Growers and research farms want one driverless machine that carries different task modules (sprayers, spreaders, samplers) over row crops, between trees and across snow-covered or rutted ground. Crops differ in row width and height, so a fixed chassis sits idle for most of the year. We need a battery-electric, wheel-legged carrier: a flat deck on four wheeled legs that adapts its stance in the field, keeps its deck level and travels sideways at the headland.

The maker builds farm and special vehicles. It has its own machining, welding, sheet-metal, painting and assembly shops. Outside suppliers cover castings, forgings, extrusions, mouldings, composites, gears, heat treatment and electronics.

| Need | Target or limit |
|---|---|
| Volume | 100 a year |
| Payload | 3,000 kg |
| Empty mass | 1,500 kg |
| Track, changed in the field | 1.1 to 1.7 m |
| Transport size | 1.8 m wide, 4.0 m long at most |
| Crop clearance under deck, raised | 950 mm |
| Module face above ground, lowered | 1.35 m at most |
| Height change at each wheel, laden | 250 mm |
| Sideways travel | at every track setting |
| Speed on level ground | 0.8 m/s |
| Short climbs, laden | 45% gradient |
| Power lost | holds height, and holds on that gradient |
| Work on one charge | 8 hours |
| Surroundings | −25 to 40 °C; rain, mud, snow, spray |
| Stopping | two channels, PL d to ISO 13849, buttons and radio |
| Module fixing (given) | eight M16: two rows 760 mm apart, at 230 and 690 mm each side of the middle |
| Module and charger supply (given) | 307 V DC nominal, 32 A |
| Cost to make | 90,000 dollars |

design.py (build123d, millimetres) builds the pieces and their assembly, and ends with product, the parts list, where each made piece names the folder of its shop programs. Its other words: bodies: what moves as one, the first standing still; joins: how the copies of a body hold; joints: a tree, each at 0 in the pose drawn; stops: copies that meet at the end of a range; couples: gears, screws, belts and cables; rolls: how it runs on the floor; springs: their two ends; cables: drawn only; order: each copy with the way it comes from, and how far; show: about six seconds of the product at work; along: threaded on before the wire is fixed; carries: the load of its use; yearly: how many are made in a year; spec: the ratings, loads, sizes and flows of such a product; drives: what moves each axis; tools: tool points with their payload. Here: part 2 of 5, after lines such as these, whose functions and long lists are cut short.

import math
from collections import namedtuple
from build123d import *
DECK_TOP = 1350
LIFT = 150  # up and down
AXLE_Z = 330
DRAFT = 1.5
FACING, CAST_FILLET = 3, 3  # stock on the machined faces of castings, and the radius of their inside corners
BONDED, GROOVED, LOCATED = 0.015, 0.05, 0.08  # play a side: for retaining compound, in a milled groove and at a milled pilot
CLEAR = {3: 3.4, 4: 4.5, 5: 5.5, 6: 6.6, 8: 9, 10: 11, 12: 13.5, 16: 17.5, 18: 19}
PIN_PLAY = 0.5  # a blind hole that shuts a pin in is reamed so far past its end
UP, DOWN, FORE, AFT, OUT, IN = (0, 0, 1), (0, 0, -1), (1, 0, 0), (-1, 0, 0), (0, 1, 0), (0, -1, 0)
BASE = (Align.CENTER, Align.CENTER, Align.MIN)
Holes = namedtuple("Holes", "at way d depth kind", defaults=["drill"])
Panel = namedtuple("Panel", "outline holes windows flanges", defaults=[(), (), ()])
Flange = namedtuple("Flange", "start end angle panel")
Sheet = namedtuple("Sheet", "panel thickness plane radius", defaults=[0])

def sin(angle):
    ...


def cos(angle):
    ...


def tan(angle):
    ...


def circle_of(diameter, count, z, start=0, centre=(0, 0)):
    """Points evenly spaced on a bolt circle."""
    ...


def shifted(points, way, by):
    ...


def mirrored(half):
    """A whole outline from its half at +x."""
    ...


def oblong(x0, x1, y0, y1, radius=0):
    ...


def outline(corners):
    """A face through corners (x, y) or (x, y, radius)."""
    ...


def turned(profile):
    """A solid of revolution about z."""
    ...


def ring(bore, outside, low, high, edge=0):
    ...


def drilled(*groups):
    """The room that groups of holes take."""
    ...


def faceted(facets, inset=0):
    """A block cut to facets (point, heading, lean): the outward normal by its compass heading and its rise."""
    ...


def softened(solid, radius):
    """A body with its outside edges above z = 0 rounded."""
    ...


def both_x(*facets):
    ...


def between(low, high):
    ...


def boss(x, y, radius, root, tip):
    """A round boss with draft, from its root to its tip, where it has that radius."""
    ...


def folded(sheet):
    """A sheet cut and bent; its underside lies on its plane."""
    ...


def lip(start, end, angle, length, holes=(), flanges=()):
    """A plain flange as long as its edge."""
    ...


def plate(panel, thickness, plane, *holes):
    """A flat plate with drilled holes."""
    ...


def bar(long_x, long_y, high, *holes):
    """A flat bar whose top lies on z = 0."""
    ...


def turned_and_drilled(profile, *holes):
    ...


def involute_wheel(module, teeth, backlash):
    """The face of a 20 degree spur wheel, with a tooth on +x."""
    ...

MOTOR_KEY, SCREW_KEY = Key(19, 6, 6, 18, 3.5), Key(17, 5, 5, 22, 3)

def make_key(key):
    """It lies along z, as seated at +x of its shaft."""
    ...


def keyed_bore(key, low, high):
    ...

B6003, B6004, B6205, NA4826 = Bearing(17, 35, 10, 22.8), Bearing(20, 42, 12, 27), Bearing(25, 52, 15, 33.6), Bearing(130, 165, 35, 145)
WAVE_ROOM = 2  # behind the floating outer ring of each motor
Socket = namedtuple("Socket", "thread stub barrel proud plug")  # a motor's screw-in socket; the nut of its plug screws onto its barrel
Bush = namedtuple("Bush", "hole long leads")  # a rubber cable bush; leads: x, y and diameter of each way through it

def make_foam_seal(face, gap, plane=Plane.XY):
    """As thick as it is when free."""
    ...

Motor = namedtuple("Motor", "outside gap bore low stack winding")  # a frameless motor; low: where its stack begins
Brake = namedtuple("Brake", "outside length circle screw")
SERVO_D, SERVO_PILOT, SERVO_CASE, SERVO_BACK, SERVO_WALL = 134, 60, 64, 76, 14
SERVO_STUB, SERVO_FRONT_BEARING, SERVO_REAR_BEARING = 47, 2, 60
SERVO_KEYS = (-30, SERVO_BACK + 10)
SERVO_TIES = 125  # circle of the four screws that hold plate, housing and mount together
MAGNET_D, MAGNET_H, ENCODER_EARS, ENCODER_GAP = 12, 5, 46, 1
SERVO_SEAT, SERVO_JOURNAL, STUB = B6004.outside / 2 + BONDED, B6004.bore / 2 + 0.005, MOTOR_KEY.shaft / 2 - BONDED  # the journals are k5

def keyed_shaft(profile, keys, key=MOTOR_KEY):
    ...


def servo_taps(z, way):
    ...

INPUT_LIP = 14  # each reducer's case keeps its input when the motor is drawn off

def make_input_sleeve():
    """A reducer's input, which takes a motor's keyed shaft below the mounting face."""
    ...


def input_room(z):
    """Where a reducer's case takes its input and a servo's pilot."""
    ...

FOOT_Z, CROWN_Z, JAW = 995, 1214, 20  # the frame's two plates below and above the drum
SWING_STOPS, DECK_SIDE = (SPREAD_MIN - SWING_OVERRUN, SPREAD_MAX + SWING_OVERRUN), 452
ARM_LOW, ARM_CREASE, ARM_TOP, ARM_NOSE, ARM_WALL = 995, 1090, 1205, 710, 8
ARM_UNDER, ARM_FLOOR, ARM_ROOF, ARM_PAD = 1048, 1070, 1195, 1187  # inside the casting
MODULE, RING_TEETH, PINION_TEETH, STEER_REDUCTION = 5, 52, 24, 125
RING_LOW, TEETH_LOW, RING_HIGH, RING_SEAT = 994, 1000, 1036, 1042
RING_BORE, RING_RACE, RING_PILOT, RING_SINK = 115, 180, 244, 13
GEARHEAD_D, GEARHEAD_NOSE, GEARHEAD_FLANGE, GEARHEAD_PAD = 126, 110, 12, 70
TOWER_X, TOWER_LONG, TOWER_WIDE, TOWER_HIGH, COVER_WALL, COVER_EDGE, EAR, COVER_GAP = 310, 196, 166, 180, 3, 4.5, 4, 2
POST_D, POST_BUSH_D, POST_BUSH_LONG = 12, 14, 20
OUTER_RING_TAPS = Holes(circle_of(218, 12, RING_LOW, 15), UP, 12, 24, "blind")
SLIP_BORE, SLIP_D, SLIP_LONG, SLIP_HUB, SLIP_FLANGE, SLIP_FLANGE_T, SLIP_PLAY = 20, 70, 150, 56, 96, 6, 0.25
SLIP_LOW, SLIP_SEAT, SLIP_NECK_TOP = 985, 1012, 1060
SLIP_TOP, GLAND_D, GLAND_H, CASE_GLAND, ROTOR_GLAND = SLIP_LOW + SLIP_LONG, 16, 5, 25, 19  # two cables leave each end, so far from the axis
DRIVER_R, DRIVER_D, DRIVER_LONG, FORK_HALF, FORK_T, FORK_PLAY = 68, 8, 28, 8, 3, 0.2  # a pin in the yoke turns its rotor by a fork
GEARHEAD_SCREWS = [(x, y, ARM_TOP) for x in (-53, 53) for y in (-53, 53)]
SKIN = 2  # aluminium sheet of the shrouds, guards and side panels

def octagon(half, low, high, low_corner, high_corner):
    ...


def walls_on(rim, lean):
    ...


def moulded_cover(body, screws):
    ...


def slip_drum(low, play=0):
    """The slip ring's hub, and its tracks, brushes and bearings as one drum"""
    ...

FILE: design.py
def make_slip_ring_rotor():
    """Its fork points along -y."""
    with BuildPart() as rotor:
        add(turned([(SLIP_BORE / 2, SLIP_LOW), *slip_drum(SLIP_LOW)]))
        with BuildSketch(Plane.XY.offset(SLIP_LOW)):
            add(outline(oblong(-FORK_HALF, FORK_HALF, -DRIVER_R - DRIVER_D, -ROTOR_GLAND, 1)))
            with Locations((0, -DRIVER_R - DRIVER_D)):
                SlotOverall(4 * DRIVER_D, DRIVER_D + 2 * FORK_PLAY, rotation=90, mode=Mode.SUBTRACT)
        extrude(amount=FORK_T)
        with Locations(*circle_of(2 * ROTOR_GLAND, 2, SLIP_LOW - GLAND_H, 90)):
            Cylinder(GLAND_D / 2, GLAND_H, align=BASE)
    return rotor.part


PINION_LOW, PINION_HIGH, PINION_BACKLASH = TEETH_LOW - 1, RING_HIGH + 1, 0.3
SPLINES, SPLINE_ROOT, SPLINE_TIP, SPLINE_W = 8, 42, 48, 8  # the gearbox's shaft: DIN ISO 14, 8 x 42 x 48
PINION_TAP = Holes([(0, 0, PINION_LOW + 0.5)], UP, 12, 24, "blind")
STEER_INPUT_Z = ARM_TOP + GEARHEAD_FLANGE


def splines(across=SPLINE_TIP + 0.6, wide=SPLINE_W):
    with BuildSketch() as star:
        for k in range(SPLINES // 2):
            Rectangle(across, wide, rotation=360 * k / SPLINES)
    return star.sketch


def make_pinion():
    with BuildPart() as pinion:
        with BuildSketch(Plane.XY.offset(PINION_LOW)):
            add(involute_wheel(MODULE, PINION_TEETH, PINION_BACKLASH))
            Circle(SPLINE_ROOT / 2, mode=Mode.SUBTRACT)
            add(splines(), mode=Mode.SUBTRACT)
        extrude(amount=PINION_HIGH - PINION_LOW)
    return pinion.part


def make_gearhead_case():
    nose, floor = GEARHEAD_NOSE / 2 - LOCATED, STEER_INPUT_Z - SERVO_STUB - 4.1
    with BuildPart() as case:
        add(turned([(30.05, ARM_UNDER - 2), (nose, ARM_UNDER - 2, 1), (nose, ARM_FLOOR + 4), (GEARHEAD_D / 2, ARM_FLOOR + 4, 2), (GEARHEAD_D / 2, ARM_TOP), (30.05, ARM_TOP)]))
        extrude(Plane.XY.offset(ARM_TOP) * outline(oblong(-67, 67, -67, 67, 12)), GEARHEAD_FLANGE)
        add(ring(34.1, 61, floor, ARM_TOP))
        add([turned([*input_room(STEER_INPUT_Z), (0, STEER_INPUT_Z)]), *drilled(Holes(GEARHEAD_SCREWS, UP, CLEAR[8], GEARHEAD_FLANGE), servo_taps(STEER_INPUT_Z, DOWN))], mode=Mode.SUBTRACT)
    return case.part


def make_gearhead_output():
    r, top = SPLINE_ROOT / 2 - 0.01, STEER_INPUT_Z - SERVO_STUB - 4.2
    with BuildPart() as shaft:
        add(turned([(0, PINION_LOW + 0.5), (r, PINION_LOW + 0.5, 1), (r, PINION_HIGH), (30, PINION_HIGH), (30, top), (0, top)]))
        extrude(Plane.XY.offset(PINION_HIGH) * splines(SPLINE_TIP - 0.6, SPLINE_W - 0.04), PINION_LOW + 1.5 - PINION_HIGH)
        add(drilled(PINION_TAP), mode=Mode.SUBTRACT)
    return shaft.part


# ---------------------------------------------------------------- upright: origin on the steering axis at floor level, y outward, x along the wheel's way
YOKE_LOW, YOKE_KNEE, YOKE_TOP, YOKE_WALL = 912, 935, 985, 10
YOKE_HALF, YOKE_OUT, YOKE_SHOULDER, YOKE_IN, YOKE_TAPER = 268, 245, 45, -142, 45
YOKE_BOSS, YOKE_PAD, YOKE_SEAT, RING_WASHER_T = RING_LOW + 3, 964, 968, 2
HEAD_Z, LUG_W, LUG_T, LUG_LONG = 892, 50, 20, 118  # the head plate lies on two lugs of the column
LUG_PROUD = 10  # each lug is MAG welded by two fillets: leg 8 on the column's top edge, leg 10 below
COLUMN_HALF, COLUMN_OUT, COLUMN_IN, COLUMN_WALL, COLUMN_BEND, COLUMN_SILL, COLUMN_LOW, COLUMN_TOP = 212, 256, 106, 10, 24, 460, 288, HEAD_Z - LUG_PROUD
RAIL_X, RAIL_W, RAIL_H, RAIL_LOW, RAIL_LONG, RAIL_PITCH, RAIL_SINK, RAIL_SEAT = 160, 28, 26, 290, 600, 40, 12, 1.5  # size 30 roller rails
CARRIAGE_W, CARRIAGE_H, CARRIAGE_LONG, CARRIAGE_SCREWS, CARRIAGE_Z = 60, 45, 111, 40, (498, 680)
RAIL_Y = COLUMN_OUT - COLUMN_WALL + RAIL_SEAT
CARRIER_OUT, CARRIER_T = RAIL_Y - CARRIAGE_H + RAIL_SEAT, 25  # rails and carriages lie in grooves, whose flanks take the wheel's pull
CARRIER_IN = CARRIER_OUT - CARRIER_T
SCREW_AT, LIFT_SERVO_AT, LIFT_SERVO_TURN = (138, 141), (0, 176), 30  # ball screw 25 x 10 and its servo
SCREW_D, SCREW_LEAD, NUT_D, NUT_LONG, NUT_FLANGE, NUT_CIRCLE = 25, 10, 40, 85, 12, 51
NUT_FLOAT = 0.5  # a side in its block; its screws are tightened where the ball screw holds it
BLOCK_LOW, BLOCK_HIGH, BLOCK_HALF, BLOCK_IN = 605, 653, 52, 113
SUPPORT_D, SUPPORT_H, SUPPORT_RACE, SUPPORT_CIRCLE, SUPPORT_TOP = 68, 28, 36, 55, HEAD_Z + 4
SUPPORT_Z, NUT_TOP = SUPPORT_TOP - SUPPORT_H, BLOCK_HIGH + NUT_FLANGE
NUT_LOW = NUT_TOP - NUT_LONG
# Two like stages of steel spur gears lead from the servo and its brake over a lay shaft to the screw, in a greased room of the yoke
LIFT_MODULE, SMALL_TEETH, LARGE_TEETH, LIFT_BACKLASH, GEAR_WIDE, GEAR_HUB = 2, 22, 53, 0.15, 14, 10
GEAR_LONG, GEAR_CENTRES = GEAR_HUB + GEAR_WIDE, LIFT_MODULE * (SMALL_TEETH + LARGE_TEETH) / 2
LAY_WHEEL_Z, SCREW_WHEEL_Z = YOKE_LOW, YOKE_LOW + GEAR_WIDE + 3
LAY_BEARINGS = (LAY_WHEEL_Z - B6003.width, SCREW_WHEEL_Z + GEAR_LONG + 3)
GEAR_LINE = math.degrees(math.atan2(SCREW_AT[1] - LIFT_SERVO_AT[1], SCREW_AT[0] - LIFT_SERVO_AT[0]))
GEAR_KINK = math.degrees(math.acos(math.dist(SCREW_AT, LIFT_SERVO_AT) / 2 / GEAR_CENTRES))
LAY_AT = circle_of(2 * GEAR_CENTRES, 1, 0, GEAR_LINE - GEAR_KINK, LIFT_SERVO_AT)[0][:2]
GEAR_ROOM, GEAR_WALL = (-52, 60), 6  # the corner of its two walls
SCREW_LOW, SCREW_CLIP_Z = NUT_LOW - LIFT, SCREW_WHEEL_Z + GEAR_LONG
LUG_AT = (COLUMN_HALF + LUG_W / 2, COLUMN_IN + LUG_LONG / 2)
YOKE_PIN_LONG, YOKE_PIN_SEAT = 45, 14  # a round dowel and a diamond pin, pressed home in blind holes of the lugs, locate head plate and yoke
LUG_HOLES = [Holes([(-7, y, 0) for y in (-45, 0, 45)], DOWN, CLEAR[12], LUG_T), Holes([(15, 0, 0)], DOWN, 10, YOKE_PIN_SEAT, "pin")]
YOKE_BOLTS, YOKE_DOWELS = [[(side * (LUG_AT[0] + x), LUG_AT[1] + y, YOKE_LOW) for side in (1, -1) for x, y, _ in holes.at] for holes in LUG_HOLES]
YOKE_SCREWS = [(x, -118, YOKE_LOW) for x in (-76, 76)]
YOKE_BEAM_END, YOKE_BEAM_BEND = 102, 200  # the bolts' pads run on round the shoulders as two beams, which bring the column's load to the ring
YOKE_PINS = Holes(YOKE_DOWELS, UP, 10, HEAD_Z - YOKE_PIN_SEAT + YOKE_PIN_LONG + PIN_PLAY - YOKE_LOW, "pin")
YOKE_HOLES = dict(bolts=Holes(YOKE_BOLTS + YOKE_SCREWS, UP, 12, 28, "blind"), pins=YOKE_PINS, ties=Holes(circle_of(136, 4, YOKE_PAD + YOKE_WALL, 45), DOWN, 7, YOKE_WALL), ring=Holes(OUTER_RING_TAPS.at, DOWN, CLEAR[12], RING_LOW - YOKE_SEAT),
                  seats=Holes(shifted(OUTER_RING_TAPS.at, DOWN, RING_LOW - YOKE_PAD + CAST_FILLET), UP, 22, YOKE_SEAT - YOKE_PAD + CAST_FILLET, "flat"),
                  driver=Holes([(0, -DRIVER_R, YOKE_PAD + YOKE_WALL)], DOWN, DRIVER_D, YOKE_WALL))
YOKE_BEARING = Holes([(*LAY_AT, LAY_BEARINGS[1])], UP, B6003.outside + 2 * BONDED, B6003.width + 0.5, "flat")
YOKE_REGISTER = Holes([(0, 0, YOKE_BOSS)], DOWN, RING_PILOT, YOKE_BOSS - RING_LOW, "flat")


YOKE_WALLS = [((0, YOKE_OUT, YOKE_LOW), 90, 3), ((0, YOKE_IN, YOKE_LOW), -90, 3),
              *both_x(((YOKE_HALF, 0, YOKE_LOW), 0, 3), ((YOKE_HALF, 0, YOKE_KNEE), 0, 57), ((YOKE_HALF, YOKE_SHOULDER, YOKE_LOW), -YOKE_TAPER, 3))]


def yoke_body(stock=0):
    """A faceted hood that reaches from the steering ring out over the column."""
    with BuildPart() as body:
        add(faceted([*between(YOKE_LOW - stock, YOKE_TOP), *YOKE_WALLS, ((0, YOKE_OUT - 26, YOKE_TOP), 90, 55)]))
        add(boss(0, 0, 128, YOKE_TOP, YOKE_BOSS))
        add(boss(0, 0, 80, YOKE_BOSS, YOKE_PAD + YOKE_WALL), mode=Mode.SUBTRACT)
    return body.part


def yoke_core():
    """The rooms for cables and gears, open below, with bosses for the bolts and the lay shaft"""
    low, (x, y), half = YOKE_LOW - 25, GEAR_ROOM, GEAR_WALL / 2
    edge, (sx, sy, _) = COLUMN_HALF + 3, YOKE_SCREWS[1]
    beam = [(edge, 300), (edge, YOKE_SHOULDER, YOKE_BEAM_BEND), (YOKE_BEAM_END, sy + 15, 10), (sx - 15, sy + 15, 14), (sx - 15, -200), (300, -200), (300, 300)]
    pads = [[(side * bx, *rest) for bx, *rest in beam] for side in (-1, 1)]
    wall = [(x - half, y - half, 12), (300, y - half), (300, y + half), (x + half, y + half, 12 - GEAR_WALL), (x + half, 300), (x - half, 300)]
    with BuildPart() as core:
        add(faceted([*between(low - YOKE_WALL, YOKE_PAD + YOKE_WALL), *YOKE_WALLS], YOKE_WALL))
        for corners, z in [(pad, low) for pad in pads] + [(wall, YOKE_LOW - FACING - 5)]:
            extrude(Plane.XY.offset(z) * outline(corners), YOKE_TOP - z, taper=-DRAFT, mode=Mode.SUBTRACT)
        add(boss(*LAY_AT, B6003.outside / 2 + 7, YOKE_TOP, LAY_BEARINGS[1]), mode=Mode.SUBTRACT)
        add(boss(0, 0, 50, YOKE_PAD - 1, YOKE_BOSS + 10))
    return softened(core.solid(), CAST_FILLET)


def make_yoke():
    with BuildPart() as yoke:
        add(yoke_body())
        add(yoke_core(), mode=Mode.SUBTRACT)
        for holes in (YOKE_REGISTER, YOKE_BEARING, *YOKE_HOLES.values()):
            add(drilled(holes), mode=Mode.SUBTRACT)
    return yoke.part


POST_TOP, POST_THREAD, POST_MAGNET_D = ARM_TOP - 2 * ENCODER_GAP - MAGNET_H, 8, 10
POST = [(POST_THREAD / 2, YOKE_LOW - 13, 0.8), (POST_THREAD / 2, YOKE_LOW - 2.5), (3.1, YOKE_LOW - 2.5), (3.1, YOKE_LOW), (POST_D / 2, YOKE_LOW), (POST_D / 2, POST_TOP, 0.5)]


def make_encoder_post():
    """Carries the steering angle up through the ring to the encoder"""
    return turned([(0, POST[0][1]), *POST, (0, POST_TOP)])


HEAD_T = YOKE_LOW - HEAD_Z
LEAD_WAY, HEAD_BUSH = (-100, 133), Bush(50, HEAD_T, [(0, 0, 44)])  # cables and their plugs pass the head plate here
HEAD_WINDOWS = [[(side * x, y, 15) for x, y in ((22, -90), (80, -90), (185, 15), (185, 50), (22, 50))] for side in (-1, 1)]  # the slip ring's cables are laid through them
HEAD_PLATE = Panel(mirrored([(YOKE_HALF - YOKE_SHOULDER + YOKE_IN, YOKE_IN, 10), (YOKE_HALF - 4, YOKE_SHOULDER - 4, 10), (YOKE_HALF - 4, YOKE_OUT, 6), (COLUMN_HALF + 8, COLUMN_OUT + 8, 6)]), (), HEAD_WINDOWS)
PAD_D, PAD_T, PAD_PROUD = 20, 8, 2  # the carrier lands on two pads, and when they are pressed flat, on the plate
HEAD_SEATS = dict(servo=Holes([(*LIFT_SERVO_AT, HEAD_Z)], UP, SERVO_PILOT + 2 * GROOVED, HEAD_T, "flat"), leads=Holes([(*LEAD_WAY, HEAD_Z)], UP, HEAD_BUSH.hole, HEAD_T, "flat"),
                  screw=Holes([(*SCREW_AT, HEAD_Z)], UP, 42, HEAD_T, "flat"), support=Holes([(*SCREW_AT, HEAD_Z)], UP, SUPPORT_D + 2 * GROOVED, SUPPORT_TOP - HEAD_Z, "flat"),
                  pads=Holes([(x, CARRIER_IN + CARRIER_T / 2, HEAD_Z) for x in (-102, 102)], UP, PAD_D + 4, PAD_T - PAD_PROUD, "flat"),
                  relief=Holes([(*LAY_AT, YOKE_LOW)], DOWN, B6003.outside - 5, B6003.width + 1, "flat"), bearing=Holes([(*LAY_AT, YOKE_LOW)], DOWN, YOKE_BEARING.d, B6003.width, "flat"))
SUPPORT_SCREWS = Holes(circle_of(SUPPORT_CIRCLE, 4, YOKE_LOW, 45, SCREW_AT), DOWN, CLEAR[6], HEAD_T)
POST_TAP = Holes([(0, 0, YOKE_LOW)], DOWN, POST_THREAD, HEAD_T, "tap")
HEAD_COVER_SCREWS = [(x, y, HEAD_Z) for x, y in ((0, -88), (0, 48), (-195, 35), (195, 35))]
HEAD_COVER = Panel(mirrored([(88, -100, 10), (205, 15, 10), (205, 60, 10)]), [(x, y, CLEAR[5]) for x, y, _ in HEAD_COVER_SCREWS])
HEAD_COVER_PLANE = Plane.XY.offset(HEAD_Z - SKIN)
HEAD_HOLES = dict(yoke=Holes(YOKE_BOLTS + YOKE_SCREWS, DOWN, CLEAR[12], HEAD_T), dowel=Holes(YOKE_DOWELS, DOWN, YOKE_PINS.d, HEAD_T, "ream"), post=POST_TAP, support=SUPPORT_SCREWS,
                  servo=Holes(circle_of(SERVO_TIES, 4, YOKE_LOW, 45 + LIFT_SERVO_TURN, LIFT_SERVO_AT), DOWN, 5, HEAD_T, "tap"), cover=Holes(shifted(HEAD_COVER_SCREWS, UP, HEAD_T), DOWN, 5, HEAD_T, "tap"))


def make_head_plate():
    with BuildPart() as head:
        add(plate(HEAD_PLATE, HEAD_T, Plane.XY.offset(HEAD_Z), *HEAD_HOLES.values()))
        for holes in HEAD_SEATS.values():
            add(drilled(holes), mode=Mode.SUBTRACT)
    return head.part


def make_head_cover():
    """Closes the head plate's windows over the tyre"""
    return plate(HEAD_COVER, SKIN, HEAD_COVER_PLANE)


def make_head_lug():
    return bar(LUG_W, LUG_LONG, LUG_T, *LUG_HOLES)


WEB_HALF, COLUMN_DEEP, COLUMN_MID = COLUMN_HALF - COLUMN_WALL - COLUMN_BEND, COLUMN_OUT - COLUMN_IN - COLUMN_WALL - COLUMN_BEND, (COLUMN_LOW + COLUMN_TOP) / 2


def column_side(side):
    corners = [(0, COLUMN_TOP), (0, COLUMN_LOW), (25, COLUMN_LOW), (COLUMN_DEEP, 490), (COLUMN_DEEP, COLUMN_TOP)]
    ends = [(side * WEB_HALF, COLUMN_LOW), (side * WEB_HALF, COLUMN_TOP)][::side]
    return Flange(*ends, 90, Panel([(side * (COLUMN_MID - z), depth) for depth, z in corners]))


COLUMN = Sheet(Panel(mirrored([(124, COLUMN_SILL, 40), (124, COLUMN_LOW), (WEB_HALF, COLUMN_LOW), (WEB_HALF, COLUMN_TOP)]), (), [oblong(-105, 105, 660, 850, 40)], [column_side(1), column_side(-1)]),
               COLUMN_WALL, Plane.XZ.offset(-COLUMN_OUT), COLUMN_BEND)
RAIL_SCREWS = [(x, RAIL_Y, RAIL_LOW + RAIL_PITCH * (k + 0.5)) for x in (-RAIL_X, RAIL_X) for k in range(RAIL_LONG // RAIL_PITCH)]
SHROUD_SCREWS = [(x, COLUMN_OUT, z) for x in (-118, 118) for z in (595, 665)]
GUARD_SCREWS = [(x, COLUMN_IN, z) for x in (COLUMN_WALL / 2 - COLUMN_HALF, COLUMN_HALF - COLUMN_WALL / 2) for z in (580, 850)]
CLIP_REACH, CLIP_RISE, CLIP_TAB = 16, 2.1, 2  # the wheel's cable hangs in a loop between two clips
COLUMN_CLIP, CARRIER_CLIP = (COLUMN_WALL - COLUMN_HALF, LEAD_WAY[1] + CLIP_REACH, 700), (-104, CARRIER_IN, 525)
COLUMN_HOLES = [Holes(RAIL_SCREWS, OUT, 8, COLUMN_OUT - RAIL_Y, "tap"), Holes(SHROUD_SCREWS, IN, 6, COLUMN_WALL, "tap"), Holes(GUARD_SCREWS, OUT, 5, 12, "blind"),
                Holes([COLUMN_CLIP], AFT, 5, COLUMN_WALL, "tap")]
RAIL_SEAT_W, CARRIAGE_SEAT_W = RAIL_W + 2 * GROOVED, CARRIAGE_W + 2 * GROOVED


def make_column():
    with BuildPart() as column:
        add(folded(COLUMN))
        with Locations((-RAIL_X, RAIL_Y, COLUMN_MID), (RAIL_X, RAIL_Y, COLUMN_MID)):
            Box(RAIL_SEAT_W, RAIL_SEAT, HEAD_Z - COLUMN_LOW, align=(Align.CENTER, Align.MAX, Align.CENTER), mode=Mode.SUBTRACT)
        add(drilled(*COLUMN_HOLES), mode=Mode.SUBTRACT)
    return column.part


def make_cable_clip(d):
    """Its screw stands on the origin, and its cable runs along y."""
    with BuildPart() as clip:
        with BuildSketch(Plane.XZ):
            add(outline(oblong(-CLIP_REACH, 7, 0, CLIP_TAB)))
            with Locations((-CLIP_REACH, d / 2 + CLIP_RISE)):
                Circle(d / 2 + CLIP_TAB - 0.1)
                Circle(d / 2, mode=Mode.SUBTRACT)
        extrude(amount=6, both=True)
        Hole(CLEAR[5] / 2)
    return clip.part


def rail_section(play=0):
    half, waist = RAIL_W / 2 + play, RAIL_W / 2 - 3 + play
    return outline(mirrored([(half, -RAIL_H - play), (half, -19 + play), (waist, -16 + play), (waist, -9 - play), (half, -6 - play), (half, 0)]))


def make_rail():
    screws = [(0, -RAIL_H, z) for x, _, z in RAIL_SCREWS if x > 0]
    with BuildPart() as rail:
        extrude(Plane.XY.offset(RAIL_LOW) * rail_section(), RAIL_LONG)
        add(drilled(Holes(screws, OUT, 14, RAIL_SINK), Holes(screws, OUT, CLEAR[8], RAIL_H)), mode=Mode.SUBTRACT)
    return rail.part


CARRIAGE_TAPS = Holes([(x * CARRIAGE_SCREWS / 2, -CARRIAGE_H, z * CARRIAGE_SCREWS / 2) for x in (-1, 1) for z in (-1, 1)], OUT, 8, 12, "blind")


def make_carriage():
    with BuildPart() as carriage:
        extrude(outline(oblong(-CARRIAGE_W / 2, CARRIAGE_W / 2, -CARRIAGE_H, -6)), CARRIAGE_LONG / 2, both=True)
        extrude(rail_section(0.03), CARRIAGE_LONG / 2, both=True, mode=Mode.SUBTRACT)
        add(drilled(CARRIAGE_TAPS), mode=Mode.SUBTRACT)
    return carriage.part


BOX_HALF, BOX_LOW, BOX_HIGH, BOX_DEEP = 120, 212, 474, 38.5  # the cover behind the wheel motor
BOX_RIM = octagon(BOX_HALF, BOX_LOW - AXLE_Z, BOX_HIGH - AXLE_Z, 30, 10)
SHIELD_PILOT, SPINDLE_CIRCLE, SPINDLE_SINK, CARRIAGE_SINK = 150, 204, 13, 9
CARRIER_TOP = HEAD_Z - PAD_PROUD - LIFT
CARRIER_OUTLINE = mirrored([(92, BOX_LOW - 18, 10), (BOX_HALF + 2, BOX_LOW + 22, 10), (BOX_HALF + 2, 385, 20), (198, 460, 20), (198, CARRIER_TOP, 6), (74, CARRIER_TOP, 10), (74, 530, 40)])
BOX_SCREWS = [(x, y, 0) for x in (-60, 60) for y in (BOX_LOW - AXLE_Z - 8, BOX_HIGH - AXLE_Z + 8)]
SPINDLE_SCREWS = [(x, CARRIER_OUT, AXLE_Z + z) for x, z, _ in circle_of(SPINDLE_CIRCLE, 8, 0, 22.5)]
CARRIAGE_BOLTS = [(rail + x, CARRIER_IN, level + z) for rail in (-RAIL_X, RAIL_X) for level in CARRIAGE_Z for x, _, z in CARRIAGE_TAPS.at]
BLOCK_BOLTS = [(SCREW_AT[0] + x, CARRIER_IN, z) for x in (-40, 40) for z in (BLOCK_LOW + 12, BLOCK_HIGH - 12)]
CARRIER_BORE = Holes([(0, CARRIER_IN, AXLE_Z)], OUT, SHIELD_PILOT, CARRIER_T, "flat")
CARRIER_HOLES = dict(carriages=Holes(CARRIAGE_BOLTS, OUT, CLEAR[8], CARRIER_T), carriage_sinks=Holes(CARRIAGE_BOLTS, OUT, 14, CARRIAGE_SINK, "flat"), block=Holes(BLOCK_BOLTS, OUT, 12, CARRIER_T, "tap"),
                     spindle=Holes(shifted(SPINDLE_SCREWS, IN, CARRIER_T), OUT, CLEAR[12], CARRIER_T), clip=Holes([CARRIER_CLIP], OUT, 5, CARRIER_T, "tap"),
                     cover=Holes([(x, CARRIER_IN, AXLE_Z + y) for x, y, _ in BOX_SCREWS], OUT, 5, CARRIER_T, "tap"), spindle_sinks=Holes(SPINDLE_SCREWS, IN, 20, SPINDLE_SINK, "flat"))


def make_carrier():
    """The plate that slides in the column and carries the wheel drive."""
    with BuildPart() as carrier:
        extrude(Plane.XZ.offset(-CARRIER_OUT) * outline(CARRIER_OUTLINE), CARRIER_T)
        with Locations((-RAIL_X, CARRIER_OUT, BLOCK_LOW), (RAIL_X, CARRIER_OUT, BLOCK_LOW)):
            Box(CARRIAGE_SEAT_W, 2 * RAIL_SEAT, RAIL_LONG, mode=Mode.SUBTRACT)
        for holes in (CARRIER_BORE, *CARRIER_HOLES.values()):
            add(drilled(holes), mode=Mode.SUBTRACT)
    return carrier.part


def box_body(inset=0):
    return softened(faceted([*between(-2 * inset, BOX_DEEP), *walls_on(BOX_RIM, 8)], inset).solid(), COVER_EDGE - inset)


def make_motor_cover():
    return moulded_cover(box_body, BOX_SCREWS)


def make_motor_gasket():
    return make_foam_seal(outline(BOX_RIM), COVER_GAP)


NUT_SCREWS = [(SCREW_AT[0] + NUT_CIRCLE / 2 * cos(a), SCREW_AT[1] + NUT_CIRCLE / 2 * sin(a), BLOCK_HIGH) for a in (45, 135, 225, 315)]
BLOCK_BORE = Holes([(*SCREW_AT, BLOCK_HIGH)], DOWN, NUT_D + 2 * NUT_FLOAT, BLOCK_HIGH - BLOCK_LOW, "flat")
SHEATH_D, SHEATH_WALL, SHEATH_LOW = 45, 2, SCREW_LOW - LIFT - 25  # a closed tube under the block takes the screw's end
SHEATH_SEAT = Holes([(*SCREW_AT, BLOCK_LOW)], UP, SHEATH_D + 0.2, 15, "flat")
SHEATH_TOP = BLOCK_LOW + SHEATH_SEAT.depth
BLOCK_HOLES = dict(nut=Holes(NUT_SCREWS, DOWN, 6, 15, "blind"), bolts=Holes(BLOCK_BOLTS, IN, CLEAR[12], CARRIER_IN - BLOCK_IN),
                   sinks=Holes(shifted(BLOCK_BOLTS, IN, CARRIER_IN - BLOCK_IN), OUT, 20, 13, "flat"))
BLOCK_OUTLINE = oblong(SCREW_AT[0] - BLOCK_HALF, SCREW_AT[0] + BLOCK_HALF, BLOCK_IN, CARRIER_IN)


def make_nut_block():
    with BuildPart() as block:
        extrude(Plane.XY.offset(BLOCK_LOW) * outline(BLOCK_OUTLINE), BLOCK_HIGH - BLOCK_LOW)
        for holes in (BLOCK_BORE, SHEATH_SEAT, *BLOCK_HOLES.values()):
            add(drilled(holes), mode=Mode.SUBTRACT)
    return block.part


def make_screw_sheath():
    return ring(SHEATH_D - 2 * SHEATH_WALL, SHEATH_D, SHEATH_LOW, SHEATH_TOP)


def make_sheath_plug():
    r = SHEATH_D / 2 - SHEATH_WALL + 0.2
    return turned([(0, -3), (SHEATH_D / 2, -3, 1), (SHEATH_D / 2, 0), (r, 0), (r, 11, 1), (r - 3, 11), (r - 3, 0), (0, 0)])


def make_screw_cover():
    return turned([(14.5, NUT_TOP), (16.5, NUT_TOP), (24, SUPPORT_Z), (22, SUPPORT_Z)])


SCREW_GROOVE = 16.2  # DIN 471, for a shaft of 17
SCREW_TAP = Holes([(0, 0, SCREW_LOW)], UP, 12, 24, "blind")
SUPPORT_TAPS = Holes(circle_of(SUPPORT_CIRCLE, 4, SUPPORT_TOP, 45), DOWN, 6, SUPPORT_H, "tap")


def make_ball_screw():
    r, stub = SCREW_D / 2, SCREW_KEY.shaft / 2 - BONDED
    with BuildPart() as screw:
        add(turned([(0, SCREW_LOW), (r, SCREW_LOW, 1), (r, SUPPORT_Z), (10, SUPPORT_Z), (10, SCREW_WHEEL_Z), (stub, SCREW_WHEEL_Z), (stub, SCREW_CLIP_Z + 4, 0.5), (0, SCREW_CLIP_Z + 4)]))
        add([Pos(0, 0, SCREW_WHEEL_Z + GEAR_LONG / 2) * make_key(SCREW_KEY), ring(SCREW_GROOVE, SCREW_D, SCREW_CLIP_Z, SCREW_CLIP_Z + 1.1), *drilled(SCREW_TAP)], mode=Mode.SUBTRACT)
    return screw.part


def make_ball_nut():
    with BuildPart() as nut:
        add(ring(SCREW_D, 62, BLOCK_HIGH, NUT_TOP))
        Box(70, 48, 2 * DECK_TOP, mode=Mode.INTERSECT)
        add(ring(SCREW_D, NUT_D - 0.03, NUT_LOW, BLOCK_HIGH))
        add(drilled(Holes(circle_of(NUT_CIRCLE, 4, BLOCK_HIGH, 45), UP, CLEAR[6], NUT_FLANGE)), mode=Mode.SUBTRACT)
    return nut.part


def make_support_outer_ring():
    return turned_and_drilled([(SUPPORT_RACE / 2 + 0.05, SUPPORT_Z), (SUPPORT_D / 2, SUPPORT_Z, 0.5), (SUPPORT_D / 2, SUPPORT_TOP, 0.5), (SUPPORT_RACE / 2 + 0.05, SUPPORT_TOP)], SUPPORT_TAPS)


def make_slotted_nut(thread, outside, height):
    with BuildPart() as nut:
        add(ring(thread, outside, 0, height, 1))
        with PolarLocations(outside / 2, 4):
            Box(outside / 12 + 2, outside / 15 + 3, 2 * height, mode=Mode.SUBTRACT)
    return nut.part


def meshed(turn, heading):
    """How a lift wheel stands that lies at this heading from its pinion, when the pinion is turned so far."""
    return heading + 180 + (180 - (turn - heading) * SMALL_TEETH) / LARGE_TEETH


LAY_TURN = meshed(LIFT_SERVO_TURN, GEAR_LINE - GEAR_KINK)
SCREW_TURN = meshed(LAY_TURN, GEAR_LINE + GEAR_KINK)
SMALL_TIP, LARGE_TIP = [LIFT_MODULE * (teeth + 2) / 2 for teeth in (SMALL_TEETH, LARGE_TEETH)]

FIRST_MESH, SECOND_MESH = [(z + GEAR_HUB - 1, z + GEAR_LONG + 1) for z in (LAY_WHEEL_Z, SCREW_WHEEL_Z)]  # each pinion is wider than its wheel
PINION_FOOT, LAY_JOURNAL, LAY_SHOULDER = FIRST_MESH[0] - 13, B6003.bore / 2 + 0.005, 11
LIFT_PINION = [(16, PINION_FOOT, 0.5), (16, FIRST_MESH[0]), *[(SMALL_TIP, z) for z in FIRST_MESH], (MOTOR_KEY.shaft / 2, FIRST_MESH[1]), (MOTOR_KEY.shaft / 2, PINION_FOOT, 0.5)]
PINION_SET_SCREW = Holes([(0, 16, PINION_FOOT + 6)], IN, 5, 8, "tap")
LIFT_WHEEL = [(LAY_SHOULDER, 0), (15, 2), (15, GEAR_HUB), (LARGE_TIP, GEAR_HUB), (LARGE_TIP, GEAR_LONG), (SCREW_KEY.shaft / 2, GEAR_LONG), (SCREW_KEY.shaft / 2, 0, 0.3)]
LIFT_WHEEL_HOLES = Holes(circle_of(60, 6, GEAR_LONG, 30), DOWN, 24, GEAR_WIDE)
LAY_SHAFT = [(LAY_JOURNAL, LAY_BEARINGS[0], 0.5), (LAY_JOURNAL, LAY_WHEEL_Z + GEAR_LONG), (LAY_SHOULDER, LAY_WHEEL_Z + GEAR_LONG), (LAY_SHOULDER, SECOND_MESH[0]), *[(SMALL_TIP, z) for z in SECOND_MESH],
             (LAY_SHOULDER, SECOND_MESH[1]), (LAY_SHOULDER, LAY_BEARINGS[1]), (LAY_JOURNAL, LAY_BEARINGS[1]), (LAY_JOURNAL, LAY_BEARINGS[1] + B6003.width, 0.5)]


def rim_of(profile):
    """A blank's largest radius, and where it begins and ends."""
    tip = max(r for r, *_ in profile)
    return tip, *[z for r, z, *_ in profile if r == tip]


def toothed(profile, teeth):
    """A turned blank whose rim is hobbed."""
    tip, low, high = rim_of(profile)
    with BuildPart() as gear:
        add(turned([(min(r, tip - 3 * LIFT_MODULE), *rest) for r, *rest in profile]))
        extrude(Plane.XY.offset(low) * involute_wheel(LIFT_MODULE, teeth, LIFT_BACKLASH), high - low)
    return gear.part


def make_lift_pinion():
    with BuildPart() as pinion:
        add(toothed(LIFT_PINION, SMALL_TEETH))
        add([keyed_bore(MOTOR_KEY, PINION_FOOT, FIRST_MESH[1]), *drilled(PINION_SET_SCREW)], mode=Mode.SUBTRACT)
    return pinion.part


def make_lift_wheel():
    with BuildPart() as wheel:
        add(toothed(LIFT_WHEEL, LARGE_TEETH))
        add([keyed_bore(SCREW_KEY, 0, GEAR_LONG), *drilled(LIFT_WHEEL_HOLES)], mode=Mode.SUBTRACT)
    return wheel.part


def make_lay_shaft():
    with BuildPart() as shaft:
        add(toothed([(0, LAY_SHAFT[0][1]), *LAY_SHAFT, (0, LAY_SHAFT[-1][1])], SMALL_TEETH))
        add(Pos(0, 0, LAY_WHEEL_Z + GEAR_LONG / 2) * make_key(SCREW_KEY), mode=Mode.SUBTRACT)
    return shaft.part


SHROUD_OUT, SHROUD_HALF, SHROUD_BROW, SHROUD_TOP, SHROUD_STEP, SHROUD_NOTCH, SHROUD_KNEE, SHROUD_TIP = 300, 263, 889, 910, 718, 572, 560, 380
SHROUD_FLARE, SHROUD_TUCK, SHROUD_SLOPE, NOTCH_HALF = 80, 10, 67, 210
SETBACK = 2 * SKIN * tan(SHROUD_FLARE / 2)
FACE_HALF, FACE_LOW, FACE_HIGH, RELIEF = SHROUD_HALF - SETBACK, SHROUD_STEP + 2 * SKIN, SHROUD_BROW - 2 * SKIN * tan(SHROUD_SLOPE / 2), 3
WING_DEEP, WING_STEP = (SHROUD_OUT - COLUMN_IN - 1) / sin(SHROUD_FLARE) - SETBACK, (SHROUD_OUT - COLUMN_OUT - SKIN) / sin(SHROUD_FLARE) - SETBACK


def shroud_wing(side):
    """A flank, which tucks in below the knee and runs out in a point."""
    low, high = FACE_LOW + RELIEF, FACE_HIGH - RELIEF
    corners = [(0, high), (0, low), (6, SHROUD_STEP), (WING_STEP, SHROUD_STEP), (WING_STEP, SHROUD_KNEE), (WING_DEEP, SHROUD_KNEE), (WING_DEEP, SHROUD_TOP), (48, SHROUD_TOP)]
    corners = [(side * ((low + high) / 2 - z), depth) for depth, z in corners]
    half, long = (WING_DEEP - WING_STEP) / 2, (SHROUD_KNEE - SHROUD_TIP) / cos(SHROUD_TUCK)
    point = Panel([(side * half, 0), (-side * half, 0), (-side * half, 15), (side * (half - 24), long), (side * half, long)])
    return Flange(*[(side * FACE_HALF, low), (side * FACE_HALF, high)][::side], SHROUD_FLARE, Panel(corners, (), (), [Flange(*corners[4:6][::side], SHROUD_TUCK, point)]))


def shroud_sheet():
    edge, top = FACE_HALF - RELIEF, SHROUD_STEP - SKIN
    apron = [(edge, top), (SHROUD_HALF + 4, top - 4), (SHROUD_HALF + 4, SHROUD_KNEE), (235, SHROUD_TIP), (NOTCH_HALF + 8, SHROUD_TIP), (NOTCH_HALF, SHROUD_NOTCH, 4)]
    apron = Panel(mirrored([(x, top - z, *r) for x, z, *r in apron]), [(x, top - z, CLEAR[6]) for x, _, z in SHROUD_SCREWS])
    step = SHROUD_OUT - COLUMN_OUT - 4 * SKIN
    face = mirrored([(edge, FACE_LOW), (FACE_HALF, FACE_LOW + RELIEF), (FACE_HALF, FACE_HIGH - RELIEF), (edge, FACE_HIGH)])
    flanges = [lip((edge, FACE_HIGH), (-edge, FACE_HIGH), SHROUD_SLOPE, 34), lip((-edge, FACE_LOW), (edge, FACE_LOW), 90, step, (), [Flange((edge, step), (-edge, step), -90, apron)]),
               shroud_wing(1), shroud_wing(-1)]
    return Sheet(Panel(face, (), (), flanges), SKIN, Plane.XZ.offset(-SHROUD_OUT), SKIN)


SHROUD = shroud_sheet()


def make_shroud():
    return folded(SHROUD)


GUARD = Panel(mirrored([(119, 600, 60), (119, 500, 8), (200, 500, 8), (291, SHROUD_KNEE, 8), (291, HEAD_Z - 10, 8)]), [(x, z, CLEAR[5]) for x, _, z in GUARD_SCREWS])
GUARD_PLANE = Plane.XZ.offset(-COLUMN_IN)


def make_guard():
    """Closes the column toward the tyre."""
    return plate(GUARD, SKIN, GUARD_PLANE)


# ---------------------------------------------------------------- wheel drive: z runs from the carrier's face into the wheel
WHEEL_MOTOR, WHEEL_BRAKE, WHEEL_RATIO = Motor(180, 124, 50, 25, 36, 11), Brake(128, 48.4, 112, 6), 100
SPINDLE_D, SHIELD_T, SHIELD_BACK, SHIELD_FRONT = 226, 8, -4, 13
SPINDLE_FLOOR, SPINDLE_SHOULDER, GEAR_SEAT, GEAR_D, SEAL_D, SEAL_SEAT, SEAL_WIDE = 75, 86, 97, 128, 180, 215, 15
SPINDLE_FLANGE, SPINDLE_WAIST = 46, 204
TAPER_BORE, TAPER_D, TAPER_T, TAPER_CUP, TAPER_Z = 150, 210, 38, 30, 104  # two 32930 bearings, back to back
RIB_D, RIB_T, HUB_NUT_D, HUB_NUT_H = 198, 10, 180, 24  # the hub's rib between their cups leaves room for their cages; the nut is a KML30
NUT_Z = TAPER_Z + 2 * TAPER_T + RIB_T
SPINDLE_END = NUT_Z + HUB_NUT_H + 1
HUB_LOW, HUB_D, HUB_FLANGE_D, HUB_FLANGE_T, HUB_FACE = SPINDLE_SHOULDER + 2, 230, 288, 22, NUT_Z
DISC_Z, DISC_T, DRUM_D, DRUM_END, WHEEL_CIRCLE = HUB_FACE + 10, 8, 200, 266, 254
WHEEL_FRONT_BEARING, WHEEL_REAR_BEARING = SPINDLE_FLOOR, SHIELD_FRONT - B6205.width
WHEEL_BRAKE_BACK = SHIELD_BACK - WHEEL_BRAKE.length
WHEEL_SHAFT_END = WHEEL_BRAKE_BACK + ENCODER_GAP + MAGNET_H
WHEEL_KEYS = (SHIELD_BACK - 10, GEAR_SEAT - 4 - SERVO_KEYS[0])
TYRE_R, TYRE_W, TYRE_Y, LUGS, LUG_H = AXLE_Z, 220, -20, 22, 20  # 26 x 9-14
RIM_R, RIM_W, RIM_WELL, RIM_T, RIM_LIP = 177.5, 178, 158, 4, 195
TYRE_Z, BEAD_R = CARRIER_IN - TYRE_Y, 173.8  # the beads are stretched onto their seats
BORE = WHEEL_MOTOR.outside / 2 + 0.025  # the stator is bonded
WHEEL_SEAT, WHEEL_JOURNAL, CUP_SEAT = B6205.outside / 2 + BONDED, B6205.bore / 2 + 0.005, TAPER_D / 2 - 0.04  # the journals are k5, the cups' seat P7
STACK_END = WHEEL_MOTOR.low + WHEEL_MOTOR.stack

SHIELD_OUTSIDE = [(SHIELD_PILOT / 2 - LOCATED, SHIELD_BACK, 0.5), (SHIELD_PILOT / 2 - LOCATED, 0), (SPINDLE_D / 2, 0, 0.5), (SPINDLE_D / 2, SHIELD_T, 0.5), (BORE - 0.05, SHIELD_T), (BORE - 0.05, SHIELD_T + 2, 0.5),
                  (36, SHIELD_T + 2), (36, SHIELD_FRONT, 0.5)]
SHIELD_INSIDE = [(WHEEL_SEAT, SHIELD_FRONT, 0.5), (WHEEL_SEAT, WHEEL_REAR_BEARING), (22, WHEEL_REAR_BEARING), (22, SHIELD_BACK)]
SHIELD_WAY = 65  # the leads of brake and encoder pass the shield here
SHIELD_HOLES = [Holes(circle_of(SPINDLE_CIRCLE, 8, 0, 22.5), UP, CLEAR[12], SHIELD_T), Holes(circle_of(WHEEL_BRAKE.circle, 3, SHIELD_BACK, 270), UP, 6, SHIELD_T + 2 - SHIELD_BACK, "tap"),
                Holes([(0, SHIELD_WAY, SHIELD_BACK)], UP, 11, SHIELD_T + 2 - SHIELD_BACK)]

SPINDLE_THREAD = (NUT_Z - 2, SPINDLE_END)  # M150 x 2
SPINDLE_OUTSIDE = [(SPINDLE_D / 2, SHIELD_T, 0.5), (SPINDLE_D / 2, SPINDLE_FLANGE, 2), (SPINDLE_WAIST / 2, SPINDLE_FLANGE), (SPINDLE_WAIST / 2, SPINDLE_SHOULDER, 2),
                   (SEAL_D / 2, SPINDLE_SHOULDER), (SEAL_D / 2, TAPER_Z, 1), (TAPER_BORE / 2, TAPER_Z), (TAPER_BORE / 2, SPINDLE_END, 1.5)]
WHEEL_WAVE = WHEEL_FRONT_BEARING + B6205.width
SPINDLE_INSIDE = [(GEAR_D / 2, SPINDLE_END, 1), (GEAR_D / 2, GEAR_SEAT), (22, GEAR_SEAT), (22, WHEEL_WAVE + WAVE_ROOM), (WHEEL_SEAT, WHEEL_WAVE + WAVE_ROOM),
                  (WHEEL_SEAT, SPINDLE_FLOOR, 0.5), (BORE - 1.8, SPINDLE_FLOOR), (BORE - 1.8, STACK_END), (BORE, STACK_END), (BORE, SHIELD_T, 1)]
GEAR_SCREWS = circle_of(96, 6, SPINDLE_FLOOR)
GEAR_TAPS = Holes(circle_of(96, 6, GEAR_SEAT), UP, 12, 22, "blind")
GEAR_DOWELS = Holes(circle_of(96, 3, GEAR_SEAT, 30), UP, 12, 15, "ream")
GEAR_DOWEL_LONG = 28  # spring dowels back up the screws' friction, and give to the pitch of the holes
WHEEL_LEAD_Z, WHEEL_SOCKET, WHEEL_PLUG = 24, Socket(25, 14, 32, 24, 42), 75
SPINDLE_HOLES = dict(carrier=Holes(circle_of(SPINDLE_CIRCLE, 8, SHIELD_T, 22.5), UP, 12, 24, "blind"), gear=Holes(GEAR_SCREWS, UP, CLEAR[12], GEAR_SEAT - SPINDLE_FLOOR), sinks=Holes(GEAR_SCREWS, UP, 20, 12, "flat"),
                     dowels=GEAR_DOWELS._replace(way=DOWN, depth=GEAR_DOWEL_LONG / 2, kind="point"), lead=Holes([(0, SPINDLE_D / 2, WHEEL_LEAD_Z)], IN, WHEEL_SOCKET.thread, SPINDLE_D / 2 - BORE + 2, "tap"))

RIB_Z = TAPER_Z + TAPER_T
HUB_OUTSIDE = [(HUB_D / 2, HUB_LOW, 1), (HUB_D / 2, HUB_FACE - HUB_FLANGE_T - 4), (HUB_D / 2 + 4, HUB_FACE - HUB_FLANGE_T), (HUB_FLANGE_D / 2, HUB_FACE - HUB_FLANGE_T, 1), (HUB_FLANGE_D / 2, HUB_FACE, 1)]
HUB_INSIDE = [(CUP_SEAT, HUB_FACE, 1), (CUP_SEAT, RIB_Z + RIB_T), (RIB_D / 2, RIB_Z + RIB_T), (RIB_D / 2, RIB_Z), (CUP_SEAT, RIB_Z), (CUP_SEAT, TAPER_Z, 1), (SEAL_SEAT / 2, TAPER_Z), (SEAL_SEAT / 2, HUB_LOW, 1)]
HUB_HOLES = [Holes(circle_of(WHEEL_CIRCLE, 6, HUB_FACE), DOWN, 18, HUB_FLANGE_T, "tap"), Holes(circle_of(WHEEL_CIRCLE, 3, HUB_FACE, 30), DOWN, 8, HUB_FLANGE_T, "tap")]

WHEEL_DRUM = WHEEL_MOTOR.bore / 2 - BONDED
WHEEL_SHAFT = [(STUB, WHEEL_SHAFT_END, 0.5), (STUB, WHEEL_REAR_BEARING - 2), (WHEEL_JOURNAL, WHEEL_REAR_BEARING - 2, 0.5), (WHEEL_JOURNAL, SHIELD_FRONT), (15.5, SHIELD_FRONT), (15.5, WHEEL_MOTOR.low - 2),
               (WHEEL_DRUM, WHEEL_MOTOR.low - 2, 0.5), (WHEEL_DRUM, STACK_END + 2), (28, STACK_END + 2), (28, STACK_END + 7, 0.5), (15.5, STACK_END + 7), (15.5, WHEEL_FRONT_BEARING), (WHEEL_JOURNAL, WHEEL_FRONT_BEARING),
               (WHEEL_JOURNAL, GEAR_SEAT - 4, 0.5), (STUB, GEAR_SEAT - 4), (STUB, GEAR_SEAT - 4 + SERVO_STUB, 0.5)]


def make_end_shield():
    return turned_and_drilled(SHIELD_OUTSIDE + SHIELD_INSIDE, *SHIELD_HOLES)


def make_spindle():
    with BuildPart() as spindle:
        add(turned(SPINDLE_OUTSIDE + SPINDLE_INSIDE))
        for holes in SPINDLE_HOLES.values():
            add(drilled(holes), mode=Mode.SUBTRACT)
    return spindle.part


def make_hub():
    return turned_and_drilled(HUB_OUTSIDE + HUB_INSIDE, *HUB_HOLES)


def make_wheel_shaft():
    return keyed_shaft(WHEEL_SHAFT, WHEEL_KEYS)


def make_taper_cup():
    """Its back lies on z = 0."""
    return turned([(TAPER_D / 2 - 12, 0), (TAPER_D / 2, 0, 1.5), (TAPER_D / 2, TAPER_CUP), (TAPER_D / 2 - 5, TAPER_CUP)])


def make_taper_cone():
    """With its rollers and its cage, which stands proud of the cup's back."""
    return turned([(TAPER_BORE / 2, 0), (TAPER_BORE / 2 + 8, 0), (TAPER_BORE / 2 + 10, -2.5), (TAPER_D / 2 - 14, -2.5), (TAPER_D / 2 - 11.35, 3), (TAPER_D / 2 - 5.05, TAPER_CUP), (SEAL_D / 2 - 1, TAPER_T), (TAPER_BORE / 2, TAPER_T, 1.5)])


def make_hub_seal():
    lip, case = SEAL_D / 2 - 0.5, SEAL_SEAT / 2 + 0.2
    return turned([(lip, 6), (lip + 3, 0), (case, 0), (case, SEAL_WIDE), (case - 3, SEAL_WIDE), (case - 3, 3), (lip + 5, 3), (lip + 4, 10), (lip, 10)])


LAST_STAGE, GEAR_END = SPINDLE_END + 2, DRUM_END - 12
CAP_TURN = 35
CAP_TAPS = Holes(circle_of(44, 3, DRUM_END, 90 + CAP_TURN), DOWN, 6, 8, "blind")


def make_wheel_gear_case():
    """Two planetary stages inside the spindle, and the carrier of the third."""
    floor = GEAR_SEAT + SERVO_STUB + 0.1
    return turned_and_drilled([(17.05, GEAR_SEAT + 0.9), (INPUT_LIP, GEAR_SEAT + 0.9), (INPUT_LIP, GEAR_SEAT), (GEAR_D / 2 - 0.02, GEAR_SEAT, 1), (GEAR_D / 2 - 0.02, LAST_STAGE),
                               (85, LAST_STAGE), (85, GEAR_END - 3), (10.05, GEAR_END - 3), (10.05, floor), (17.05, floor)], GEAR_TAPS, GEAR_DOWELS)


def make_wheel_gear_input():
    """The sleeve on the motor's shaft, and the sun shaft, which ends at the drum's thrust pad."""
    with BuildPart() as shaft:
        add(make_input_sleeve())
        add(ring(0, 20, GEAR_SEAT - GEAR_END - 1.5, -SERVO_STUB - 4))
    return shaft.part


def make_wheel_gear_drum():
    """The last ring gear, which turns the hub. A key in its middle screws the sun shaft out of mesh, for towing."""
    room = HUB_NUT_D / 2 + 2
    profile = [(85.1, LAST_STAGE), (room, LAST_STAGE), (room, HUB_FACE), (TAPER_D / 2 - 5, HUB_FACE), (TAPER_D / 2 - 5, HUB_FACE - 4), (CUP_SEAT - 0.06, HUB_FACE - 4, 0.5), (CUP_SEAT - 0.06, HUB_FACE), (HUB_FLANGE_D / 2, HUB_FACE), (HUB_FLANGE_D / 2, DISC_Z, 0.5),
               (DRUM_D / 2, DISC_Z), (DRUM_D / 2, DRUM_END, 3), (0, DRUM_END), (0, GEAR_END - 2), (85.1, GEAR_END - 2)]
    with BuildPart() as drum:
        add(turned(profile))
        add(drilled(Holes(HUB_HOLES[0].at, UP, CLEAR[18], 10), Holes(HUB_HOLES[1].at, UP, CLEAR[8], 10), CAP_TAPS), mode=Mode.SUBTRACT)
        with Locations(*shifted(HUB_HOLES[1].at, UP, DISC_Z - HUB_FACE)):
            CounterSinkHole(CLEAR[8] / 2, 1.12 * 8, 10, 90)
        with BuildSketch(Plane.XY.offset(DRUM_END)):
            RegularPolygon(5, 6, major_radius=False)
        extrude(amount=-8, mode=Mode.SUBTRACT)
        add(ring(24, 26, DRUM_END - 1, DRUM_END), mode=Mode.SUBTRACT)
    return drum.part


VALVE_HOLE = Holes(circle_of(2 * RIM_WELL, 1, DISC_Z + 21, 30), (cos(30), sin(30), 0), 11.3, RIM_T + 1)  # behind the hub cap


def make_tyre_valve():
    return turned([(0, -RIM_T - 3), (9, -RIM_T - 3, 1), (9, -RIM_T), (6.2, -RIM_T), (6.2, 0), (7, 0), (7, 3), (4, 11), (4, 16), (5, 16), (5, 26, 1), (0, 26)])


def make_rim():
    half = [(RIM_WELL, RIM_W / 2 - 48), (RIM_R - RIM_T, RIM_W / 2 - 30), (RIM_R - RIM_T, RIM_W / 2 + RIM_T), (RIM_LIP, RIM_W / 2 + RIM_T), (RIM_LIP, RIM_W / 2), (RIM_R, RIM_W / 2), (RIM_R, RIM_W / 2 - 32), (RIM_WELL + RIM_T, RIM_W / 2 - 50)]
    with BuildPart() as rim:
        add(turned([(r, TYRE_Z + z) for r, z in half] + [(r, TYRE_Z - z) for r, z in reversed(half)]))
        add(ring(DRUM_D + 0.2, 2 * RIM_WELL + 2, DISC_Z, DISC_Z + DISC_T))
        add(drilled(Holes(circle_of(WHEEL_CIRCLE, 6, DISC_Z), UP, CLEAR[18], DISC_T), VALVE_HOLE._replace(at=shifted(VALVE_HOLE.at, VALVE_HOLE.way, -0.5))), mode=Mode.SUBTRACT)
    return rim.part


def make_tyre():
    """A carcass with staggered bar lugs, which wrap over its shoulders."""
    crown, side = TYRE_R - LUG_H, TYRE_W / 2
    skin = [(BEAD_R, RIM_W / 2), (RIM_LIP + 1, RIM_W / 2), (235, side + 2, 50), (crown - 8, side - 8, 35), (crown, 30, 200)]
    lining = [(BEAD_R, RIM_W / 2 - 16), (RIM_LIP + 5, RIM_W / 2 - 14), (238, side - 10, 40), (crown - 20, side - 19, 25), (crown - 12, 28, 190)]
    lug = Plane.XZ * outline([(crown - 6, -8), (TYRE_R - 0.3, -8), (TYRE_R - 0.3, 30), (TYRE_R - 7, 74), (TYRE_R - 17, side - 5), (crown - 42, side - 1), (crown - 42, side - 12), (crown - 14, side - 32)])
    with BuildPart() as tyre:
        with BuildSketch(Plane.XZ):
            for half, mode in ((skin, Mode.ADD), (lining, Mode.SUBTRACT)):
                add(outline(half + [(r, -z, *round_) for r, z, *round_ in reversed(half)]), mode=mode)
        revolve(axis=Axis.Z)
        bar = Solid.extrude(Pos(0, -15) * lug, (0, 30, 0))
        add([Rot(0, 0, 180 * k / LUGS) * Rot(180 * k, 0, 0) * Rot(18, 0, 0) * bar for k in range(2 * LUGS)])
    return tyre.part


HUB_CAP_D, HUB_CAP_T = 340, 3
HUB_CAP_SLOTS = [oblong(-70, 70, 68, 84, 7), oblong(-70, 70, -84, -68, 7), oblong(-115, -45, -8, 8, 7), oblong(45, 115, -8, 8, 7)]


def hub_cap_face():
    with BuildSketch() as face:
        Circle(HUB_CAP_D / 2)
        add([outline(slot) for slot in HUB_CAP_SLOTS], rotation=CAP_TURN, mode=Mode.SUBTRACT)
        with Locations(*[(x, y) for x, y, _ in CAP_TAPS.at]):
            Circle(CLEAR[6] / 2, mode=Mode.SUBTRACT)
    return face.sketch


def make_hub_cap():
    with BuildPart() as cap:
        extrude(hub_cap_face(), HUB_CAP_T)
    return cap.part


# ---------------------------------------------------------------- deck: a welded frame, drawn for the +x end and the +y side
BAY, BEAM_Y, BEAM_LOW, BEAM_HIGH, BEAM_T, WALL = 760, 430, FOOT_Z, 1324, 4, 6
NOSE_Y, NOSE_X, NOSE_HIGH = 300, 1052, 1336
COVER_T, COVER_HALF, COVER_CORNER, COVER_END, COVER_END_HALF, SEAL_GAP = 3, 401, 970, 1050, 347, 3
FRAME_TOP, FLOOR_TOP, NOSE_BACK, NOSE_IN = DECK_TOP - COVER_T - SEAL_GAP, FOOT_Z + WALL, BAY + WALL, NOSE_Y - WALL
MOUNT_Y, BAR_W, NOSE_BAR_W, BAR_T, AERIAL_X = 380, 45, 50, 15, 1014
PANEL_PITCH, PANEL_HALF, PANEL_LOW, PANEL_HIGH, PANEL_DEEP = 500, 242, 1046, 1308, DECK_SIDE - BEAM_Y
MODULE_X, MODULE_SIZE, MODULE_FOOT = (-526, -198, 198, 526), (320, 650, 220), 14  # battery modules
PANEL_FIXINGS = [(x, z) for x in (-140, 140) for z in (PANEL_LOW + 20, PANEL_HIGH - 20)]
PANEL_SCREWS = [(k * PANEL_PITCH + x, BEAM_Y - BEAM_T, z) for k in (-1, 0, 1) for x, z in PANEL_FIXINGS]
MODULE_TAPS = Holes([(x, y, 0) for x in (-120, 120) for y in (-342, 342)], UP, 8, MODULE_FOOT, "tap")
BEAM_BEND = 3 * BEAM_T
BEAM_EDGES = oblong(-BAY, BAY, BEAM_LOW + BEAM_BEND, BEAM_HIGH - BEAM_BEND)
SIDE_BEAM = Sheet(Panel(BEAM_EDGES, [(x, z, 5.5) for x, _, z in PANEL_SCREWS], (),
                        [lip(BEAM_EDGES[0][:2], BEAM_EDGES[1][:2], 90, 93), lip(BEAM_EDGES[2][:2], BEAM_EDGES[3][:2], 90, BEAM_Y - BEAM_BEND - MOUNT_Y + BAR_W / 2 + 3)]), BEAM_T, Plane.XZ.offset(-BEAM_Y), BEAM_BEND - BEAM_T)
BEAM_HOLES = Holes([(centre + x, y, BEAM_LOW) for centre in MODULE_X for x, y, _ in MODULE_TAPS.at if y > 0], UP, CLEAR[8], BEAM_T)


def make_side_beam():
    with BuildPart() as beam:
        add(folded(SIDE_BEAM))
        add(drilled(BEAM_HOLES), mode=Mode.SUBTRACT)
    return beam.part


BOARD_T, STANDOFF = 1.6, 10  # the boards
DRIVE_BOARD, DRIVE_BOARD_AT = (230, 130), (909, 1187)
CONTROL_BOARD, CONTROL_BOARD_Z = (150, 100), 1250
DRIVE_BOARD_HOLES = [(x * (DRIVE_BOARD[0] / 2 - 6), y * (DRIVE_BOARD[1] / 2 - 6), 0) for x in (-1, 0, 1) for y in (-1, 1)]
CONTROL_BOARD_HOLES = [(x * (CONTROL_BOARD[0] / 2 - 6), y * (CONTROL_BOARD[1] / 2 - 6), 0) for x in (-1, 1) for y in (-1, 1)]
